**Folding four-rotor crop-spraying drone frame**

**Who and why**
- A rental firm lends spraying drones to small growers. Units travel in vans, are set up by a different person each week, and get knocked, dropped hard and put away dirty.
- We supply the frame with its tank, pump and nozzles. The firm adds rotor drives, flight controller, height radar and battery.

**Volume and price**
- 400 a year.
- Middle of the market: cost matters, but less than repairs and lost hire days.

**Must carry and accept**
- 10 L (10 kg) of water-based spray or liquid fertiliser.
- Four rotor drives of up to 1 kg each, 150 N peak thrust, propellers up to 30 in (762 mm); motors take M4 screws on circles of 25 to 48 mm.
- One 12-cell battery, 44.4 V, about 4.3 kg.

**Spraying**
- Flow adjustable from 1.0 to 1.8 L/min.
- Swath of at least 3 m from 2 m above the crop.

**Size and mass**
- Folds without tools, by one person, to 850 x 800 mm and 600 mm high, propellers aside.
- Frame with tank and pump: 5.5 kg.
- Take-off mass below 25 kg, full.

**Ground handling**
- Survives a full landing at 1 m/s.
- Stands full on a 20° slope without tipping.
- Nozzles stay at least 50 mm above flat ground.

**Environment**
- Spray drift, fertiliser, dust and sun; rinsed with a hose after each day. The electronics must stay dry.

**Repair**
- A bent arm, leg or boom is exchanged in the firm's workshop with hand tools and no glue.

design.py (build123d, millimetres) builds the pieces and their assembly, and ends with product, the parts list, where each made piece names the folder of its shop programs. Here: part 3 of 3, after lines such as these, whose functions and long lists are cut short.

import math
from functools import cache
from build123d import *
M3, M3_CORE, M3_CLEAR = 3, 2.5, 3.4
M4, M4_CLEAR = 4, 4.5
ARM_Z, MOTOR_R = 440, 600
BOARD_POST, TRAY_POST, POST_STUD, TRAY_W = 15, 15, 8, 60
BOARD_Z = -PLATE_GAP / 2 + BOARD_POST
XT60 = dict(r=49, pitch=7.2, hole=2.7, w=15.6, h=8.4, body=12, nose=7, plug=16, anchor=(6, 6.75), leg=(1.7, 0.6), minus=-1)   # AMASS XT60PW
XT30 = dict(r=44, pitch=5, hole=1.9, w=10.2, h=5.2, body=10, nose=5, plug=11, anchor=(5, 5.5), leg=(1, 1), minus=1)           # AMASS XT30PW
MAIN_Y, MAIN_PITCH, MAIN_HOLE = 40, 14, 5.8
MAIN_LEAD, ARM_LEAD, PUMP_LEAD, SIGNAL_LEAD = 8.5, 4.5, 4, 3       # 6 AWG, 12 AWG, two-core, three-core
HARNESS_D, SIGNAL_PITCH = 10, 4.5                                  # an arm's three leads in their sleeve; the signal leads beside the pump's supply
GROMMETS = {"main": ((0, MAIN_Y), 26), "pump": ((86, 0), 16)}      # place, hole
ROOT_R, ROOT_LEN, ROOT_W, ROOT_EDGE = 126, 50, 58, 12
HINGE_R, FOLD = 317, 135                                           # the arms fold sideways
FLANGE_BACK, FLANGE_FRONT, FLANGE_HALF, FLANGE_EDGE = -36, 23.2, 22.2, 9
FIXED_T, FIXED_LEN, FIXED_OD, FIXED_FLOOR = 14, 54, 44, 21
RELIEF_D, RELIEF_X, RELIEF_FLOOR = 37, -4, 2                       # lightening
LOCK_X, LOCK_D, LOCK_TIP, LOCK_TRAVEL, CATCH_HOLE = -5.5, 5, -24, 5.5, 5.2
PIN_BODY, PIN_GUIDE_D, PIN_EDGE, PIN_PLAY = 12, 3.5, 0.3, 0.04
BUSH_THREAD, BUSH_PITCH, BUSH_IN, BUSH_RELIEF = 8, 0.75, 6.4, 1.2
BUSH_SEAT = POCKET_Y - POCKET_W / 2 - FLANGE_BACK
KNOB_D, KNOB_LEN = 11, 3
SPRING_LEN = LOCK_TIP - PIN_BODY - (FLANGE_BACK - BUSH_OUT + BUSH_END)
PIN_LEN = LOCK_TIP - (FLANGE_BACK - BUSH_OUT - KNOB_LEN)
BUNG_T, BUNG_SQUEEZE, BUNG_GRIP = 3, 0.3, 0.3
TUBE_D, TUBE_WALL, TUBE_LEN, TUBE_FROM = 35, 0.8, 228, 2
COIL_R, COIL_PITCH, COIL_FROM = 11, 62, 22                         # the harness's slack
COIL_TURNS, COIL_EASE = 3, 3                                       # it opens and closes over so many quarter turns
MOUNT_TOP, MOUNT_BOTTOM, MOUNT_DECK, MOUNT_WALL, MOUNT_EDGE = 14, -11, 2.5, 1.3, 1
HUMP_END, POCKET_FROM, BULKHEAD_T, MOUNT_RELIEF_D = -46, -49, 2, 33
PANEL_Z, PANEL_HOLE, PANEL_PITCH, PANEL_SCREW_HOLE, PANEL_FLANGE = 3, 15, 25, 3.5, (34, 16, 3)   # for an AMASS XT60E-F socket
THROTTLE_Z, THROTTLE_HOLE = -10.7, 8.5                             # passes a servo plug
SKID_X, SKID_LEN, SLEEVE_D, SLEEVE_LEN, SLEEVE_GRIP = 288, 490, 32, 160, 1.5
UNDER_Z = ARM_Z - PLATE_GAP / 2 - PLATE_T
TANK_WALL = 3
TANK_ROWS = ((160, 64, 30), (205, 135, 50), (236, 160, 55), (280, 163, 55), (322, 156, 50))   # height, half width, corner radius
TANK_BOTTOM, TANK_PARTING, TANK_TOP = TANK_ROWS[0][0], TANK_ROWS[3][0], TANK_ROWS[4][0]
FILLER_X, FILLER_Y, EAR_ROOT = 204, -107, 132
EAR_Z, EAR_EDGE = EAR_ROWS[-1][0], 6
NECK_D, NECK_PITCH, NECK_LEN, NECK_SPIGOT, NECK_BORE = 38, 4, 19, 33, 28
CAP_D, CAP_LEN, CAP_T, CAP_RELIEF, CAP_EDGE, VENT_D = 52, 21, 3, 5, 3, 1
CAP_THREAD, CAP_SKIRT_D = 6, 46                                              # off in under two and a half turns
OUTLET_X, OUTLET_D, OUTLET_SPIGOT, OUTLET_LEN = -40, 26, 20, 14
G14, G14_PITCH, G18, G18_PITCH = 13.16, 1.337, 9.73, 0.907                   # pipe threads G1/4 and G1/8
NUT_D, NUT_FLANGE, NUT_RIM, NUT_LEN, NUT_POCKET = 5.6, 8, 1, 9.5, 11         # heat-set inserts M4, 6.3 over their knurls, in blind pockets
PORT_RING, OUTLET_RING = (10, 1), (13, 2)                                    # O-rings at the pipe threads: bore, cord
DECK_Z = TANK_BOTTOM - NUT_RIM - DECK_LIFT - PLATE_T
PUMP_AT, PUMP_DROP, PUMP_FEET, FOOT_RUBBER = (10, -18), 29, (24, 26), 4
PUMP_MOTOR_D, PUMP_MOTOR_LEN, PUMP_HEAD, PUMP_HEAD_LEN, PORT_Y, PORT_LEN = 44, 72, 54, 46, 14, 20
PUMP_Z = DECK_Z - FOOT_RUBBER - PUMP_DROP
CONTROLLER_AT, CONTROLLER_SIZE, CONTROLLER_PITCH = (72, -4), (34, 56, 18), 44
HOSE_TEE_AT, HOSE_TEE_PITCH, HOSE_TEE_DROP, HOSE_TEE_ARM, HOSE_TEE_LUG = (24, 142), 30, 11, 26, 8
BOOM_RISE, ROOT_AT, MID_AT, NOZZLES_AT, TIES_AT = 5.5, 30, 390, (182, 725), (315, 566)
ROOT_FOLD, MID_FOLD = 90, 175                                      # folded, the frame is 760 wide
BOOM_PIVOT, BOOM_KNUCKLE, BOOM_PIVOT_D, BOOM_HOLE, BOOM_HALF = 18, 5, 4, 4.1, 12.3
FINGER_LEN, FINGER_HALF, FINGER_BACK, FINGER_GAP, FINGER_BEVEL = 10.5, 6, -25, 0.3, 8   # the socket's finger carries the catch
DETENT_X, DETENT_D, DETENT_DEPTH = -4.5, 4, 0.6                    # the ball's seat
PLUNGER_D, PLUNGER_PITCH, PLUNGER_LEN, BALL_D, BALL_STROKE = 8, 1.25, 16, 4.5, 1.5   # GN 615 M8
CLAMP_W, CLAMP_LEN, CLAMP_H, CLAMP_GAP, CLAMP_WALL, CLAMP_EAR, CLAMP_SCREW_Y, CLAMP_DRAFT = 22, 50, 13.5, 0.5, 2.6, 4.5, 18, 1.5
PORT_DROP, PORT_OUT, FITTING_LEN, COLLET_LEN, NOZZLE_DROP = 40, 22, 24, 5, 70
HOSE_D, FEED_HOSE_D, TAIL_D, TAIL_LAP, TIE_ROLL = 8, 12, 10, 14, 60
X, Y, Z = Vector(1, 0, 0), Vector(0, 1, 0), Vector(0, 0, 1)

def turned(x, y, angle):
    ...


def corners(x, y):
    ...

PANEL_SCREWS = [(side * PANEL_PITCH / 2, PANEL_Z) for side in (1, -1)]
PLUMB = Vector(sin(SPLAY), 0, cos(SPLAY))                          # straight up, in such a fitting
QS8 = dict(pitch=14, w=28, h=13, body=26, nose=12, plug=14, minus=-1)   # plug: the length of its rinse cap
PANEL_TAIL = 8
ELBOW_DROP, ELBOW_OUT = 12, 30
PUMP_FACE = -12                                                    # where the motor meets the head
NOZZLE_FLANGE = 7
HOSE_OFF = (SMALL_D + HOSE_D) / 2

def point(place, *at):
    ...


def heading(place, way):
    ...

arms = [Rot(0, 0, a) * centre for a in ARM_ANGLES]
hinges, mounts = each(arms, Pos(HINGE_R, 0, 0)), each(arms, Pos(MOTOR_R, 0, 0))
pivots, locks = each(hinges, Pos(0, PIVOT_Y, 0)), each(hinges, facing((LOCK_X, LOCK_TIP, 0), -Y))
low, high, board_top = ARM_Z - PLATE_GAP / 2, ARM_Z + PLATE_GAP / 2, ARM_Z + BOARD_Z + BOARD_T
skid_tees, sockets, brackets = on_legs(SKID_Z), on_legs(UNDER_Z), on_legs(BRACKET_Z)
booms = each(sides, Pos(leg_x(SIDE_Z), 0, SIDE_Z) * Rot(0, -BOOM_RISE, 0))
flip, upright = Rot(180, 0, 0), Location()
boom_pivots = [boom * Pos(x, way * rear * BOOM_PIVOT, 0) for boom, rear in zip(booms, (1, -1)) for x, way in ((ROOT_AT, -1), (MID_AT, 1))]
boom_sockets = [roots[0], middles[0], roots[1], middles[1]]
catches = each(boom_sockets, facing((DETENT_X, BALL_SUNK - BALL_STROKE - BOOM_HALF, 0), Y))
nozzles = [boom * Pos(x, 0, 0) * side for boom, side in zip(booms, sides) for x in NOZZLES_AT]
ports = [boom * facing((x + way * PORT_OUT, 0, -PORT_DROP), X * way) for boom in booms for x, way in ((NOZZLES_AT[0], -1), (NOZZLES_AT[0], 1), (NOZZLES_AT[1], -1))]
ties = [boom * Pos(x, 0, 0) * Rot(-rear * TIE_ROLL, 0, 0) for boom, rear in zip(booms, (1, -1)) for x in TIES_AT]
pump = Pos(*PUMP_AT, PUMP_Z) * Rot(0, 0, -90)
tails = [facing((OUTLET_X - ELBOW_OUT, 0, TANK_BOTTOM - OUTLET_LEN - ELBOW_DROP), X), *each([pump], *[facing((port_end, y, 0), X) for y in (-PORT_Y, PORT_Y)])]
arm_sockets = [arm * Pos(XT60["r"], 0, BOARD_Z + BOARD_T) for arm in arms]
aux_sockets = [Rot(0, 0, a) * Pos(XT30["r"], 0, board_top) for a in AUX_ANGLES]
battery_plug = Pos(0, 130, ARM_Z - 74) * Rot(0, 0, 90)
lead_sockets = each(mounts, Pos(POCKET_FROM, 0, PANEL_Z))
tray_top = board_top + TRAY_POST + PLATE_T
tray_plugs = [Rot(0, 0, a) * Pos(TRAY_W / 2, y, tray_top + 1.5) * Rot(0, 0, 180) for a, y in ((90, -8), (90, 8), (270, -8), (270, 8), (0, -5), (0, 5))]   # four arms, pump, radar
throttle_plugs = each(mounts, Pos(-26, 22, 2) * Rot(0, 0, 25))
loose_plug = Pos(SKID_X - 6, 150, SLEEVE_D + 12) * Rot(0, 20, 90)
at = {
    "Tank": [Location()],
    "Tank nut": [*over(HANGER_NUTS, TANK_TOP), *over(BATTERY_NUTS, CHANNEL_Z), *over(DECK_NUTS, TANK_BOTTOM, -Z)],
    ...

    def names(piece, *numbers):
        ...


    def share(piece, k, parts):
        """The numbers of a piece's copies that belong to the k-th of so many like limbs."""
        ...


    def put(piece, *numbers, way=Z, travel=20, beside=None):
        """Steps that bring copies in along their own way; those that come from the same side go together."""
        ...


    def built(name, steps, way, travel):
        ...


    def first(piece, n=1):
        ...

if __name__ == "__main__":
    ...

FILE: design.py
    def side_frame(k):
        a, b = 2 * k + 1, 2 * k + 2
        return built(f"side frame {k + 1}", [
            *first("Side tube", k + 1), *put("Boom root", k + 1, way=Y, travel=80), *put("Root locating screw", k + 1), *put("Boom root screw", a, b),
            *put("Tee", a, b, way=-Z, travel=30), *put("Leg", a, b, way=X, travel=145),
            *put("Tee locating screw", *share("Tee locating screw", k, 4)), *put("Tee screw", *share("Tee screw", k, 4)),
            *put("Tee", a + 4, b + 4, way=-Z, travel=30), *put("Skid", k + 1, way=X, travel=340),
            *put("Tee locating screw", *share("Tee locating screw", k + 2, 4)), *put("Tee screw", *share("Tee screw", k + 2, 4)),
            *put("Skid sleeve", a, b, way=-X, travel=SLEEVE_LEN + 5), *put("Skid plug", a, b)], heading(skid_tees[a], -Z), 100)

    def inner_arm(k):
        return built(f"inner arm {k + 1}", [*first("Inner arm", k + 1), *put("Sealing ring", k + 1, way=X, travel=145)], heading(arms[k], X), 60)

    def outer_arm(k):
        n, safety, screws = k + 1, share("Safety screw", k, 4), share("Hinge screw", k, 4)
        hinge = built(f"hinge {n}", [
            *first("Fixed hinge", n), *put("Arm bung", n, travel=55), *put("Hinge seal", n), *put("Swing hinge", n, way=X, travel=30),
            *put("Pivot spring", n, way=Y), *put("Pivot washer", n, way=Y), *put("Pivot screw", n, travel=50), *put("Pivot nut", n),
            *put("Lock pin", n, travel=25), *put("Lock spring", n, travel=25), *put("Lock bush", n, travel=25), *put("Lock knob", n)], heading(arms[k], X), 50)
        mount = built(f"mount {n}", [
            *first("Motor mount", n), *put("Motor lead socket", n, way=X, travel=12), *put("Lead socket screw", *share("Lead socket screw", k, 4), travel=55),
            *put("Throttle grommet", n, travel=8), *put("Damping ring", *share("Damping ring", k, 4), way=-Z, travel=45)], heading(arms[k], X), 50)
        return [*hinge, *put("Outer tube", n, way=X, travel=240), *mount,
                *put("Safety screw", *safety), *put("Hinge screw", *screws), *put("Mount screw", *share("Mount screw", k, 4))]

    def boom_joint(n):
        return [*put("Boom socket", n, way=X), *put("Boom washer", n, way=Y * (1 if n in (2, 3) else -1)), *put("Friction washer", n, way=Y * (1 if n in (2, 3) else -1)),
                *put("Boom pivot washer", n), *put("Boom pivot screw", n, travel=35), *put("Boom pivot nut", n), *put("Ball plunger", n, way=-Z, beside="Plunger ball")]

    def nozzle(n, fittings, plug=()):
        body = [{"put": names("Nozzle body", n) + names("Nozzle cap", n)}, *put("Port seal", *fittings), *[step for f in fittings for step in put("Hose fitting", f, beside="Fitting collet")], *plug]
        return [*put("Nozzle clamp", 2 * n - 1, 2 * n), *built(f"nozzle {n}", body, heading(nozzles[n - 1], -Z), 20), *put("Nozzle screw", 2 * n - 1, 2 * n, travel=30)]

    def boom(k):
        n, a, b = k + 1, 2 * k + 1, 2 * k + 2
        return [*boom_joint(a), *put("Inner boom", n, way=X, travel=40), *built(f"middle hinge {n}", [*first("Boom fork", n), *boom_joint(b)], heading(booms[k], X), 40),
                *put("Outer boom", n, way=X, travel=40), *put("Boom fork screw", a, b), *put("Boom socket screw", *share("Boom socket screw", k, 2)),
                *nozzle(a, (3 * k + 1, 3 * k + 2)), *nozzle(b, (3 * k + 3,), put("Port seal", len(ports) + n) + put("Port plug", n))]

    order = [
        *first("Tank"), *put("Tank nut"), *put("Filler neck"), *put("Outlet", way=-Z),
        *put("Battery spacer"), *put("Battery plate", travel=45), *put("Battery plate screw"), *put("Battery pad"), {"put": names("Battery strap"), "in_place": "threaded"},
        *put("Outlet seal", way=-Z), *put("Outlet elbow", way=-Z, travel=40), *put("Deck spacer", way=-Z),
        *built("pump deck", [
            *first("Pump deck"), *put("Pump foot", way=-Z), *put("Pump", way=-Z, beside="Pump rotor"), *put("Pump screw"), *put("Pump controller", way=-Z), *put("Hose tee spacer", way=-Z), *put("Hose tee", way=-Z),
            *put("Controller screw"), *put("Hose tee screw", travel=45), *put("Hose tee nut"), *put("Radar plate", way=-Z), *put("Radar screw"), *put("Radar nut")], (0, 0, -1), 40),
        *put("Deck screw"), *put("Hose clip", way=-Z, travel=15), *put("Tank bracket", way=PLUMB), *put("Hanger screw"),
        *side_frame(0), *side_frame(1), *put("Bracket locating screw"), *put("Bracket screw"), *put("Leg socket", travel=50), *put("Socket pinch screw"),
        *put("Cap gasket"), *put("Filler cap", travel=25),
        *built("centre", [
            *first("Lower plate"), *put("Main grommet"), *put("Pump grommet"), *put("Edge seal"), *put("Canopy post"), *put("Post screw", 1, 2, 3, 4),
            *put("Board post"), *put("Board screw", 1, 2, 3, 4), *[step for k in range(4) for step in inner_arm(k)], *put("Root screw", *share("Root screw", 0, 2))], (0, 0, 1), 30),
        *put("Socket screw"), *built("board", [*first("Power board"), *put("Arm socket"), *put("Accessory socket")], (0, 0, 1), 50),
        *put("Tray post"), *put("Arm plug", way=X, travel=10), *put("Pump plug", way=X, travel=10), *put("Battery plug", way=X), *put("Battery cap", way=X),
        *put("Tray"), *put("Board screw", 5, 6, 7, 8), *put("Controller plug"), *put("Top plate"), *put("Root screw", *share("Root screw", 1, 2)), *put("Post screw", 5, 6, 7, 8),
        *[step for k in range(4) for step in outer_arm(k)], *boom(0), *boom(1), {"put": names("Cable tie"), "in_place": "tied"}, *put("Signal plug"), *put("Throttle plug", way=-Z),
        *put("Canopy", travel=70), *put("Canopy washer"), *put("Canopy side screw"), *put("Canopy end screw"),
    ]

    def limb(k, parts, *pieces):
        return [name for piece in pieces for name in names(piece, *share(piece, k, parts))]

    bodies, joints, stops, springs, followers, boom_joins = {"frame": names("Tank"), "pump rotor": names("Pump rotor")}, [], [], [], [], []
    for k, (hinge, pivot, lock) in enumerate(zip(hinges, pivots, locks)):
        n = k + 1
        bodies[f"arm {n}"] = (limb(k, 4, "Swing hinge", "Pivot screw", "Pivot nut", "Pivot washer", "Pivot spring", "Outer tube", "Motor mount", "Damping ring", "Mount screw",
                                   "Motor lead socket", "Lead socket screw", "Throttle grommet", "Throttle plug")
                              + names("Hinge screw", *share("Hinge screw", k, 4)[2:]) + names("Safety screw", *share("Safety screw", k, 4)[1:]))
        bodies[f"lock {n}"] = limb(k, 4, "Lock pin", "Lock knob")
        joints += [{"name": f"lock {n}", "type": "slide", "on": "frame", "moves": f"lock {n}", "at": point(lock, 0, 0, 0), "axis": heading(lock, Z), "range": [0, LOCK_TRAVEL]},
                   {"name": f"arm {n} fold", "type": "hinge", "on": "frame", "moves": f"arm {n}", "at": point(pivot, 0, 0, 0), "axis": [0, 0, 1], "range": [0, FOLD],
                    "after": {f"lock {n}": LOCK_TRAVEL}, "holds_by": [f"Lock pin-{n}", f"Swing hinge-{n}"]}]
        # the disc springs' friction, about 1.4 N m, holds an arm folded
        stops += [{"joint": f"lock {n}", "at": 0, "between": [f"Lock knob-{n}", f"Lock bush-{n}"]},
                  {"joint": f"lock {n}", "at": LOCK_TRAVEL, "between": [f"Lock pin-{n}", f"Lock bush-{n}"]},
                  *[{"joint": f"arm {n} fold", "at": end, "between": [f"Swing hinge-{n}", f"Fixed hinge-{n}"]} for end in (0, FOLD)]]
        springs.append({"copy": f"Lock spring-{n}", "from": [f"lock {n}", point(lock, 0, 0, PIN_BODY)], "to": ["frame", point(lock, 0, 0, PIN_BODY + SPRING_LEN)]})
    for k, side in enumerate(("right", "left")):
        inner, outer, a, b = f"{side} inner boom", f"{side} outer boom", 2 * k + 1, 2 * k + 2
        carried, fitted, way = ("Nozzle clamp", "Nozzle screw", "Nozzle body", "Nozzle cap", "Cable tie"), ("Hose fitting", "Fitting collet", "Port seal"), (1, -1)[k]
        root_half, socket_half = [limb(n - 1, 4, "Boom socket", "Boom socket screw", "Ball plunger") for n in (a, b)]
        fork_half = limb(k, 2, "Boom fork", "Boom fork screw") + limb(b - 1, 4, "Boom washer", "Friction washer", "Boom pivot washer", "Boom pivot screw", "Boom pivot nut")
        inboard, outboard = (fork_half, socket_half)[::way]
        bodies[inner] = names("Inner boom", k + 1) + root_half + inboard + limb(a - 1, 4, *carried) + [name for piece in fitted for name in names(piece, 3 * k + 1, 3 * k + 2)]
        bodies[outer] = limb(k, 2, "Outer boom", "Port plug") + outboard + limb(b - 1, 4, *carried) + [f"{piece}-{3 * k + 3}" for piece in fitted] + names("Port seal", len(ports) + k + 1)
        boom_joins += [[half[0], bodies[body][0], "clamp"] for half, body in ((root_half, inner), (inboard, inner), (outboard, outer))]
        for name, on, moves, n, fold, fork, turn in ((f"{side} boom root", "frame", inner, a, ROOT_FOLD, f"Boom root-{k + 1}", 1), (f"{side} boom middle", inner, outer, b, MID_FOLD, f"Boom fork-{k + 1}", way)):
            catch, ball = f"{name} catch", f"Plunger ball-{n}"
            bodies[catch] = [ball]
            joints += [{"name": name, "type": "hinge", "on": on, "moves": moves, "at": point(boom_pivots[n - 1], 0, 0, 0), "axis": heading(boom_sockets[n - 1], Z * turn), "range": [0, fold],
                        "holds_by": [ball, fork]},
                       {"name": catch, "type": "slide", "on": moves if turn > 0 else on, "moves": catch, "at": point(catches[n - 1], 0, 0, 0), "axis": heading(catches[n - 1], -Z), "range": [0, BALL_STROKE]}]
            followers.append({"joint": catch, "between": [ball, fork], "toward": -1})
            stops += [{"joint": name, "at": end, "between": [f"Boom socket-{n}", fork]} for end in (0, fold)]
    joints.append({"name": "pump", "type": "hinge", "on": "frame", "moves": "pump rotor", "at": point(pump, 0, 0, 0), "axis": heading(pump, X)})

    def pairs(a, b, how):
        """Each copy of a with the copy of b that it sits on, in turn."""
        per = len(at[a]) // len(at[b])
        return [[f"{a}-{n + 1}", f"{b}-{n // per + 1}", how] for n in range(per * len(at[b]))]

    joins = [
        *pairs("Tank nut", "Tank", "press"), *pairs("Filler neck", "Tank", "weld"), *pairs("Outlet", "Tank", "weld"),
        *pairs("Battery strap", "Battery plate", "tie"),                        # threaded through two slots and shut by its hooks and loops
        *[[f"Hose clip-{n + 1}", tail, "crimp"] for n, tail in enumerate(("Outlet elbow-1", "Pump-1", "Pump-1"))],
        *pairs("Tank bracket", "Leg", "clamp"), *pairs("Leg socket", "Leg", "clamp"), *pairs("Boom root", "Side tube", "clamp"),
        *[[f"Tee-{n + tier}", f"Leg-{n}", "clamp"] for n in range(1, 5) for tier in (0, 4)],
        *[[f"Tee-{n + tier}", f"{tube}-{(n + 1) // 2}", "clamp"] for n in range(1, 5) for tier, tube in ((0, "Side tube"), (4, "Skid"))],
        *pairs("Skid sleeve", "Skid", "press"), *pairs("Skid plug", "Skid", "press"),
        *pairs("Edge seal", "Lower plate", "glue"), *pairs("Main grommet", "Lower plate", "snap"), *pairs("Pump grommet", "Lower plate", "snap"),
        *pairs("Arm socket", "Power board", "solder"), *pairs("Accessory socket", "Power board", "solder"),
        *pairs("Arm plug", "Arm socket", "press"), ["Pump plug-1", "Accessory socket-1", "press"],   # held by their sprung contacts
        *pairs("Battery pad", "Battery plate", "glue"), *pairs("Battery cap", "Battery plug", "press"), *pairs("Sealing ring", "Inner arm", "press"), *pairs("Fixed hinge", "Inner arm", "clamp"),
        *pairs("Arm bung", "Fixed hinge", "press"), *pairs("Throttle grommet", "Motor mount", "snap"),
        *pairs("Swing hinge", "Outer tube", "clamp"), *pairs("Motor mount", "Outer tube", "clamp"), *boom_joins,
        *[[name, f"{tube}-{k + 1}", how] for k in range(2) for j, tube in enumerate(("Inner boom", "Outer boom"))
          for piece, how in (("Nozzle clamp", "clamp"), ("Cable tie", "tie")) for name in limb(2 * k + j, 4, piece)],
    ]

    # Supply: the buyer's 12-cell pack, 44.4 V, 60 A in hover and 240 A for seconds at full thrust, by a QS8 anti-spark plug and two 6 AWG leads to the power board. Pulling that plug is the stop.
    # The rotors' rails have no fuse, since one that blew would drop the aircraft; the pack brings its own protection.
    # Arm rails, 44.4 V, 15 A each in hover and 60 A at full thrust: board, XT60, two 12 AWG leads through each hinge, to an XT60 socket screwed into the motor mount, for the buyer's speed controller.
    # On every plug the flat side is plus (red), and the side with cut corners is minus.
    # Pump rail, 44.4 V, 1.2 A: board, 5 A fuse, XT30, two-core lead to the pump controller (12 V, 20 A), two-core lead to the pump motor (12 V, 3.8 A).
    # Flight controller's rail, 44.4 V, 0.5 A: board, 3 A fuse, second XT30.
    # Signals, 5 V, in three-core leads from servo plugs on the tray: a throttle lead through each arm to its motor mount, the speed lead to the pump controller, and the lead for the buyer's radar.
    def via(body, place, spot, way):
        return [body, point(place, *spot), heading(place, Vector(way).normalized())]

    def fixed(*stations):
        return [via("frame", upright, spot, way) for spot, way in stations]

    def harness(k, y=0, z=0):
        """From the bung through the hinge, then springy turns in the outer tube, which pay out what the fold takes and draw it back; y, z: a lead's place in the sleeve."""
        arm, hinge = f"arm {k + 1}", hinges[k]
        run = [via("frame", hinge, (x, y, z), X) for x in (-FIXED_LEN, RELIEF_X - BUNG_T)] + [via(arm, hinge, (TUBE_FROM, y, z), X)]
        last = 4 * COIL_TURNS
        for quarter in range(last + 1):
            r = COIL_R * min(quarter + 1, last + 1 - quarter, COIL_EASE) / COIL_EASE
            opening = 0 if r == COIL_R else math.copysign(4 * COIL_R / COIL_EASE, last / 2 - quarter)
            (u, v), (du, dv) = turned(r, 0, 90 * quarter), turned(opening, 2 * math.pi * r, 90 * quarter)
            run.append(via(arm, hinge, (COIL_FROM + quarter * COIL_PITCH / 4, y + u, z + v), (COIL_PITCH, du, dv)))
        return run

    def lead(d, finish, *through):
        return {"d": d, "finish": finish, "through": list(through)}

    cables = []
    for plus, finish in ((1, "red silicone"), (-1, "black silicone")):
        x, y = -plus * MAIN_PITCH / 2, plus * XT60["pitch"] / 2
        cables.append(lead(MAIN_LEAD, finish, *fixed(((x, MAIN_Y, ARM_Z + BOARD_Z), -Z), ((x, MAIN_Y, UNDER_Z - 8), -Z)), via("frame", battery_plug, (-3, plus * QS8["pitch"] / 2, QS8["h"] / 2), X)))
        for k, arm in enumerate(arms):
            cables.append(lead(ARM_LEAD, finish, via("frame", arm_sockets[k], (XT60["body"] - 3 + XT60["plug"], y, XT60["h"] / 2), X), via("frame", arm, (ROOT_R + 15, y, -8), X),
                               *harness(k, plus * ARM_LEAD / 2, 1.2), via(f"arm {k + 1}", lead_sockets[k], (-PANEL_TAIL, y, 0), X)))
    for k, arm in enumerate(arms):
        wall = [via(f"arm {k + 1}", mounts[k], (x, 0, THROTTLE_Z), X) for x in (POCKET_FROM - BULKHEAD_T - 2, POCKET_FROM + 2)]
        cables += [lead(SIGNAL_LEAD, "black rubber", via("frame", tray_plugs[k], (0, 0, 0), -X), via("frame", arm, (ROOT_R - 10, 0, 8), X), *harness(k, 0, -2.4), *wall, via(f"arm {k + 1}", throttle_plugs[k], (0, 0, 0), X)),
                   lead(HARNESS_D, "black fabric", *harness(k))]                # braided sleeve
    (cx, cy), cz, half = CONTROLLER_AT, DECK_Z - 7, CONTROLLER_SIZE[1] / 2
    gx = GROMMETS["pump"][0][0]

    def down_the_back(y):
        """Through a bore of the pump grommet, and down behind the tank."""
        return fixed(((gx, y, low + 1), -Z), ((gx, y, UNDER_Z - 5), -Z), ((gx + y, 60, 365), (0, 1, -0.3)), ((gx + y, 172, 290), -Z), ((gx + y, 150, 190), (0, -1, -1)))

    def from_tray(plug, y):
        return [via("frame", plug, (0, 0, 0), -X), *fixed(((gx - 20, y, tray_top), (1, 0, -0.3))), *down_the_back(y)]

    cables += [
        lead(PUMP_LEAD, "black rubber", via("frame", aux_sockets[0], (XT30["body"] - 3 + XT30["plug"], 0, XT30["h"] / 2), X), *fixed(((gx - 13, 0, board_top + XT30["h"] / 2), X)),
             *down_the_back(0), *fixed(((cx + 8, 75, cz), -Y), ((cx + 6, cy + half, cz), -Y))),
        lead(PUMP_LEAD, "black rubber", *fixed(((cx, cy - half, cz), -Y), ((cx - 8, -80, cz - 8), (-0.4, -1, -0.2)), ((42, -102, PUMP_Z + 6), -X)), via("frame", pump, (PUMP_FACE + PUMP_MOTOR_LEN, 12, 0), -X)),
        lead(SIGNAL_LEAD, "black rubber", *from_tray(tray_plugs[4], -SIGNAL_PITCH), *fixed(((cx + 2, 75, cz), -Y), ((cx - 4, cy + half, cz), -Y))),
        lead(SIGNAL_LEAD, "black rubber", *from_tray(tray_plugs[5], SIGNAL_PITCH),
             *fixed(((104, 90, 153), (0.3, -1, -0.4)), ((145, 30, 125), (1, -0.4, -0.4)), ((215, 22, 104), X), ((274, 40, 98), (1, 1, -0.2)), ((286, 100, 68), (0, 1, -0.5))), via("frame", loose_plug, (0, 0, 0), X)),
    ]
    (tx, ty), tz = HOSE_TEE_AT, PUMP_Z
    sump, inlet, delivery = [[via("frame", tail, (0, 0, z), Z * way) for z in (0, TAIL_LAP)[::way]] for tail, way in zip(tails, (-1, 1, -1))]
    cables += [
        {"d": FEED_HOSE_D, "finish": "clear", "through": [*sump, *fixed(((-114, 52, 126), Y), ((-56, 112, PUMP_Z), X)), *inlet]},
        {"d": FEED_HOSE_D, "finish": "clear", "through": [*delivery, *fixed(((tx, ty - HOSE_TEE_ARM - 4, tz), Y))]},
    ]
    mouth = (0, 0, FITTING_LEN + COLLET_LEN)
    for k, (side, s) in enumerate((("right", 1), ("left", -1))):
        inner, outer = f"{side} inner boom", f"{side} outer boom"
        cables += [
            {"d": HOSE_D, "finish": "clear", "through": [
                *fixed(((tx + s * HOSE_TEE_ARM, ty, tz), X * s), ((s * 186, 86, 130), (s, -0.6, 0)), ((s * 217, 30, 127), (s * 0.4, -1, -0.6)), ((s * 270, -22, 107), X * s)),
                via(inner, ports[3 * k], mouth, -Z)]},
            {"d": HOSE_D, "finish": "clear", "through": [
                via(inner, ports[3 * k + 1], mouth, Z), via(inner, ties[2 * k], (0, 0, -HOSE_OFF), X),
                via(inner, booms[k], (MID_AT - 15, 8, -25), X), via(outer, booms[k], (MID_AT + 80, 10, -25), X),      # under the hinge, free to loop
                via(outer, ties[2 * k + 1], (0, 0, -HOSE_OFF), X), via(outer, ports[3 * k + 2], mouth, -Z)]},
        ]

    def made(name, material, finish, **more):
        return {name: {"folder": name.lower().replace(" ", "_"), "material": material, "finish": finish, **more}}

    def thread(male, d, pitch, start, end):
        return {"male": male, "d": d, "pitch": pitch, "from": tuple(start), "to": tuple(end)}

    def tapped(d, spots, z, depth):
        return [thread(False, d, {M3: 0.5, M4: 0.7}[d], (x, y, z), (x, y, z - depth)) for x, y in spots]

    ALLOY, HARD_ALLOY, LAMINATE, STAINLESS = "aluminium 6061-T6", "aluminium 7075-T6", "phenolic laminate", "stainless steel 303"
    BLACK, CARBON, WHITE, YELLOW = "black anodised", "#35343a plastic", "#f6f4f0 plastic", "#e8b020 plastic"
    PUMP, NOZZLE, FITTING = "diaphragm pump 12 V 45 W, brushed motor, 4 L/min, bypass valve at 5 bar, M4 brass inserts", "flat-fan nozzle 110-01 with anti-drip valve, G1/8 ports", "push-in fitting 8 mm G1/8"
    PLUNGER = "ball spring plunger GN 615 M8 x 16, 36 to 62 N, with locking patch"
    # Every screw that goes into metal without a lock nut, and the lock's bush and knob, is set with medium threadlocker.
    standard = {
        "ISO4762 M3x5": ["Safety screw"], "ISO4762 M3x6": ["Root screw"], "ISO4762 M3x8": ["Socket screw", "Controller screw", "Board screw"],
        "ISO4762 M3x10": ["Post screw", "Radar screw", "Tee screw", "Bracket screw", "Socket pinch screw", "Boom root screw", "Boom socket screw", "Boom fork screw"],
        "ISO4762 M3x12": ["Hinge screw"], "ISO4762 M3x16": ["Mount screw"], "ISO4762 M3x25": ["Nozzle screw"], "ISO4762 M3x40": ["Hose tee screw"], "ISO4762 M4x12": ["Hanger screw"],
        "ISO7380 M3x6": ["Lead socket screw"], "ISO7380 M3x8": ["Canopy side screw"], "ISO7380 M4x12": ["Battery plate screw", "Pump screw"], "ISO7380 M4x16": ["Deck screw"],
        "ISO4026 M3x3": ["Bracket locating screw", "Tee locating screw", "Root locating screw"],
        "ISO10511 M3": ["Radar nut", "Hose tee nut", "Boom pivot nut"], "ISO10511 M4": ["Pivot nut"], "ISO7089 M4": ["Boom pivot washer"],
    }
    pieces = {
        **made("Canopy", "ABS", "#ee0f26 plastic"), **made("Inner arm", "aluminium A356", "#35343a paint"), **made("Nozzle clamp", "PA6-GF30", "black plastic"),
        **made("Tank", "HDPE", WHITE), **made("Outlet", "HDPE", WHITE, threads=[thread(False, G14, G14_PITCH, Z * -OUTLET_LEN, Z * TANK_WALL)]),
        **made("Filler neck", "HDPE", WHITE, threads=[thread(True, NECK_D, NECK_PITCH, Z * NECK_LEN, Z * 0)]),
        **made("Filler cap", "HDPE", WHITE, threads=[thread(False, NECK_D, NECK_PITCH, Z * (-CAP_RELIEF - CAP_THREAD), Z * -CAP_RELIEF)]),
        **made("Cap gasket", "rubber EPDM", "black rubber"), **made("Sealing ring", "rubber EPDM", "black rubber"),
        **made("Arm bung", "rubber EPDM", "black rubber"), **made("Battery pad", "rubber EPDM", "black rubber"),
        **made("Edge seal", "foam", "black foam"), **made("Skid sleeve", "foam", "#4a464c foam"), **made("Power board", "FR4", "black"),
        **made("Canopy post", ALLOY, "aluminium"),
        **made("Fixed hinge", ALLOY, BLACK, threads=[thread(False, BUSH_THREAD, BUSH_PITCH, (LOCK_X, FLANGE_BACK, 0), (LOCK_X, FLANGE_BACK + BUSH_SEAT, 0))]),
        **made("Lock pin", "stainless steel 420", "stainless steel", threads=[thread(True, M3, 0.5, Z * PIN_LEN, Z * (PIN_LEN - KNOB_LEN))]),
        **made("Lock knob", STAINLESS, "stainless steel", threads=[thread(False, M3, 0.5, Z * 0, Z * KNOB_LEN)]),
        **made("Lock bush", STAINLESS, "stainless steel", threads=[thread(True, BUSH_THREAD, BUSH_PITCH, Z * -BUSH_IN, Z * -BUSH_RELIEF)]),
        **made("Lock spring", "stainless steel 304", "stainless steel"),
        **{name: piece for kind in ("Swing hinge", "Motor mount", "Leg socket", "Tee", "Tank bracket", "Boom root", "Boom fork") for name, piece in made(kind, ALLOY, BLACK).items()},
        **made("Boom socket", ALLOY, BLACK, threads=[thread(False, PLUNGER_D, PLUNGER_PITCH, (DETENT_X, FINGER_BACK, 0), (DETENT_X, -BOOM_HALF - FINGER_GAP, 0))]),
        **made("Lower plate", HARD_ALLOY, BLACK), **made("Top plate", HARD_ALLOY, BLACK),
        **{name: piece for kind in ("Outer tube", "Leg", "Skid", "Side tube") for name, piece in made(kind, HARD_ALLOY, "#35343a anodised").items()},
        **{name: piece for kind in ("Tray", "Battery plate", "Pump deck", "Radar plate", "Inner boom", "Outer boom") for name, piece in made(kind, LAMINATE, CARBON).items()},
        **{name: {"bought": size, "finish": "stainless steel", "material": "stainless steel 304"} for size, uses in standard.items() for name in uses},
        "Canopy washer": {"bought": "rubber sealing washer 3 x 6 x 1.5", "material": "rubber EPDM", "finish": "black rubber"},
        "Canopy end screw": {"bought": "ISO7380 M3x8", "finish": "blackened steel", "material": "stainless steel 304"},
        "Pivot washer": {"bought": "NYLON M5", "finish": "black plastic"}, "Boom washer": {"bought": "NYLON M4", "finish": "black plastic"},
        "Pivot screw": {"bought": "shoulder screw 5 x 30, thread M4 x 8", "material": "stainless steel 304", "finish": "stainless steel", "threads": [thread(True, M4, 0.7, Z * -30, Z * -38)]},
        "Boom pivot screw": {"bought": "shoulder screw 4 x 25, thread M3 x 7", "material": "stainless steel 304", "finish": "stainless steel", "threads": [thread(True, M3, 0.5, Z * -25, Z * -32)]},
        "Pivot spring": {"bought": "two nested disc springs 10 x 5.2 x 0.5 on a 0.1 shim, 1.35 high when free, 650 N as fitted", "material": "stainless spring steel 301", "finish": "stainless steel"},
        "Friction washer": {"bought": "disc spring 10 x 4.2 x 0.6 on a 0.1 shim, 0.95 high when free, 400 N as fitted", "material": "stainless spring steel 301", "finish": "stainless steel"},
        "Outlet seal": {"bought": "ORING {}x{}".format(*OUTLET_RING), "material": "rubber EPDM"}, "Port seal": {"bought": "ORING {}x{}".format(*PORT_RING), "material": "rubber EPDM"},
        "Hinge seal": {"bought": "ORING 32x2", "finish": "#d8501c rubber", "material": "silicone"}, "Damping ring": {"bought": "ORING 35x1.5", "material": "rubber EPDM"},
        "Tank nut": {"bought": "headed heat-set insert M4 x 9.5, knurled 6.3, for a 5.6 hole", "material": "brass C360", "finish": "brass", "threads": tapped(M4, [(0, 0)], NUT_RIM, NUT_RIM + NUT_LEN)},
        "Battery spacer": {"bought": "nylon spacer 9 x 4.3 x 3", "material": "PA6", "finish": "black plastic"},
        "Deck spacer": {"bought": "nylon spacer 9 x 4.3 x 6", "material": "PA6", "finish": "black plastic"},
        "Hose tee spacer": {"bought": "nylon spacer 7 x 3.2 x 22", "material": "PA6", "finish": "black plastic"},
        "Pump foot": {"bought": "rubber buffer 12 x 4.3 x 4 with steel sleeve", "material": "rubber NR", "finish": "black rubber"},
        "Battery strap": {"bought": "hook-and-loop battery strap 25 x 550", "material": "fabric", "finish": "black fabric", "grams": 12, "flexible": True},
        "Board post": {"bought": "nylon standoff M3 x 15, female", "material": "PA6", "finish": "black plastic", "threads": tapped(M3, [(0, 0)], BOARD_POST, BOARD_POST)},
        "Tray post": {"bought": "nylon standoff M3 x 15, male-female", "material": "PA6", "finish": "black plastic", "threads": [*tapped(M3, [(0, 0)], TRAY_POST, POST_STUD), thread(True, M3, 0.5, Z * 0, Z * -POST_STUD)]},
        "Main grommet": {"bought": "split rubber grommet for two 8.5 leads, hole 26", "material": "rubber EPDM", "finish": "black rubber"},
        "Pump grommet": {"bought": "split rubber grommet for one 4 and two 3 leads, hole 16", "material": "rubber EPDM", "finish": "black rubber"},
        "Throttle grommet": {"bought": "split rubber grommet, bore 3, hole 8.5", "material": "rubber EPDM", "finish": "black rubber"},
        "Skid plug": {"bought": "ribbed rubber end plug for 20 x 0.8 tube", "material": "rubber EPDM", "finish": "black rubber"},
        "Cable tie": {"bought": "cable tie 4 x 150", "material": "PA6", "finish": "black plastic", "flexible": True},
        "Arm socket": {"bought": "XT60PW-F board socket 60 A", "material": "PA6", "finish": YELLOW, "grams": 4},
        "Arm plug": {"bought": "XT60 cable plug 60 A", "material": "PA6", "finish": YELLOW, "grams": 4},
        "Motor lead socket": {"bought": "XT60E-F panel socket 60 A, M3 brass nuts", "material": "PA6", "finish": "black plastic", "grams": 6,
                              "threads": [thread(False, M3, 0.5, (0, y, 0), (PANEL_FLANGE[2] + 2, y, 0)) for y, _ in PANEL_SCREWS]},
        "Accessory socket": {"bought": "XT30PW-F board socket 15 A", "material": "PA6", "finish": YELLOW, "grams": 1.5},
        "Pump plug": {"bought": "XT30 cable plug 15 A", "material": "PA6", "finish": YELLOW, "grams": 1},
        "Battery plug": {"bought": "QS8 anti-spark battery plug 150 A, 300 A peak", "material": "PA6", "finish": "black plastic", "grams": 28},
        "Battery cap": {"bought": "rubber cap for QS8 plug", "material": "rubber EPDM", "finish": "black rubber"},
        "Signal plug": {"bought": "sealed three-pin in-line plug for 3 mm lead, IP67 when mated, with its other half", "material": "PA6", "finish": "red plastic", "grams": 2},
        **{name: {"bought": "three-pin servo plug", "material": "PA6", "finish": "black plastic", "grams": 0.5} for name in ("Throttle plug", "Controller plug")},
        "Pump": {"bought": PUMP, "material": "PA6-GF30", "finish": "black plastic", "grams": 300, "threads": tapped(M4, corners(*PUMP_FEET), PUMP_DROP, 8)},
        "Pump rotor": {"bought": PUMP, "material": "steel C45", "finish": "steel", "grams": 110},
        "Pump controller": {"bought": "pump speed controller, step-down 48 V to 12 V 20 A, potted", "material": "aluminium 6063-T6", "finish": BLACK, "grams": 55,
                            "threads": tapped(M3, [(0, -CONTROLLER_PITCH / 2), (0, CONTROLLER_PITCH / 2)], 0, 8)},
        "Hose tee": {"bought": "push-in reducing tee 12-8-8", "material": "PBT-GF30", "finish": "black plastic", "grams": 18},
        "Hose clip": {"bought": "ear clip for 12 mm hose", "material": "stainless steel 304", "finish": "stainless steel", "grams": 1.5},
        "Ball plunger": {"bought": PLUNGER, "material": "stainless steel 303", "finish": "stainless steel", "grams": 3.6, "threads": [thread(True, PLUNGER_D, PLUNGER_PITCH, Z * 0, Z * -PLUNGER_LEN)]},
        "Plunger ball": {"bought": PLUNGER, "material": "stainless steel 420", "finish": "stainless steel", "grams": 0.4},
        "Outlet elbow": {"bought": "swivel hose elbow G1/4 x 12 with strainer", "material": "acetal (POM)", "finish": "black plastic", "grams": 11, "threads": [thread(True, G14, G14_PITCH, Z * 0, Z * 10)]},
        "Nozzle body": {"bought": NOZZLE, "material": "PA6-GF30", "finish": "black plastic", "grams": 28, "threads": [
            *tapped(M3, [(0, -CLAMP_SCREW_Y), (0, CLAMP_SCREW_Y)], -CLAMP_H, NOZZLE_FLANGE),
            *[thread(False, G18, G18_PITCH, (side * PORT_OUT, 0, -PORT_DROP), (side * (PORT_OUT - 9), 0, -PORT_DROP)) for side in (1, -1)]]},
        "Nozzle cap": {"bought": NOZZLE, "material": "acetal (POM)", "finish": "#12a088 plastic", "grams": 7},
        "Hose fitting": {"bought": FITTING, "material": "brass C360", "finish": "brass", "grams": 13, "threads": [thread(True, G18, G18_PITCH, Z * 0, Z * -7)]},
        "Fitting collet": {"bought": FITTING, "material": "acetal (POM)", "finish": "#2f55d8 plastic", "grams": 0.7},
        "Port plug": {"bought": "blanking plug G1/8", "material": "PA6", "finish": "black plastic", "grams": 1, "threads": [thread(True, G18, G18_PITCH, Z * 0, Z * -7)]},
    }

    def all_four(joint, value):
        return {joint.format(n): value for n in range(1, 5)}

    def both(joint, value):
        return {f"{side} boom {joint}": value for side in ("right", "left")}

    product = {
        "name": "Folding 10 L spraying quadcopter frame", "yearly": 400,
        "pieces": pieces, "bodies": bodies, "joins": joins, "joints": joints, "stops": stops, "springs": springs, "followers": followers, "cables": cables, "order": order,
        "drives": [{"joint": "pump", "by": ["Pump-1", "Pump rotor-1"], "rated": 0.1, "peak": 0.3, "speed": 18000, "brake": False}],
        "tools": [{"on": "Tank-1", "at": [0, 0, TANK_ROWS[2][0]], "payload_kg": 10}],
        "carries": [{"on": ["Tank-1"], "newtons": 100}, {"on": names("Battery pad"), "newtons": 42}],
        "show": [{"move": all_four("lock {}", LOCK_TRAVEL), "seconds": 0.3},
                 {"move": {**all_four("arm {} fold", FOLD), **both("middle", MID_FOLD)}, "seconds": 1.4},
                 {"move": both("root", ROOT_FOLD), "seconds": 0.8}, {"move": both("root", 0), "seconds": 0.8},
                 {"move": {**all_four("arm {} fold", 0), **both("middle", 0)}, "seconds": 1.4},
                 {"move": all_four("lock {}", 0), "seconds": 0.3}, {"move": {"pump": 3600}, "seconds": 1.2, "steady": True}],
        "spec": {"grams": 5500, "volts": 44.4, "watts": 45,
                 "loads": [{"on": "Motor mount-1", "newtons": 150, "way": [0, 0, 1], "at": point(mounts[0], 0, 0, MOUNT_TOP)}],      # one rotor's peak thrust
                 "flows": [{"of": "water", "bar": 0.05, "in": [FILLER_X, FILLER_Y, EAR_Z + NECK_LEN - 3], "out": [OUTLET_X - ELBOW_OUT + 3, 0, TANK_BOTTOM - OUTLET_LEN - ELBOW_DROP], "bore": 4}]},
    }
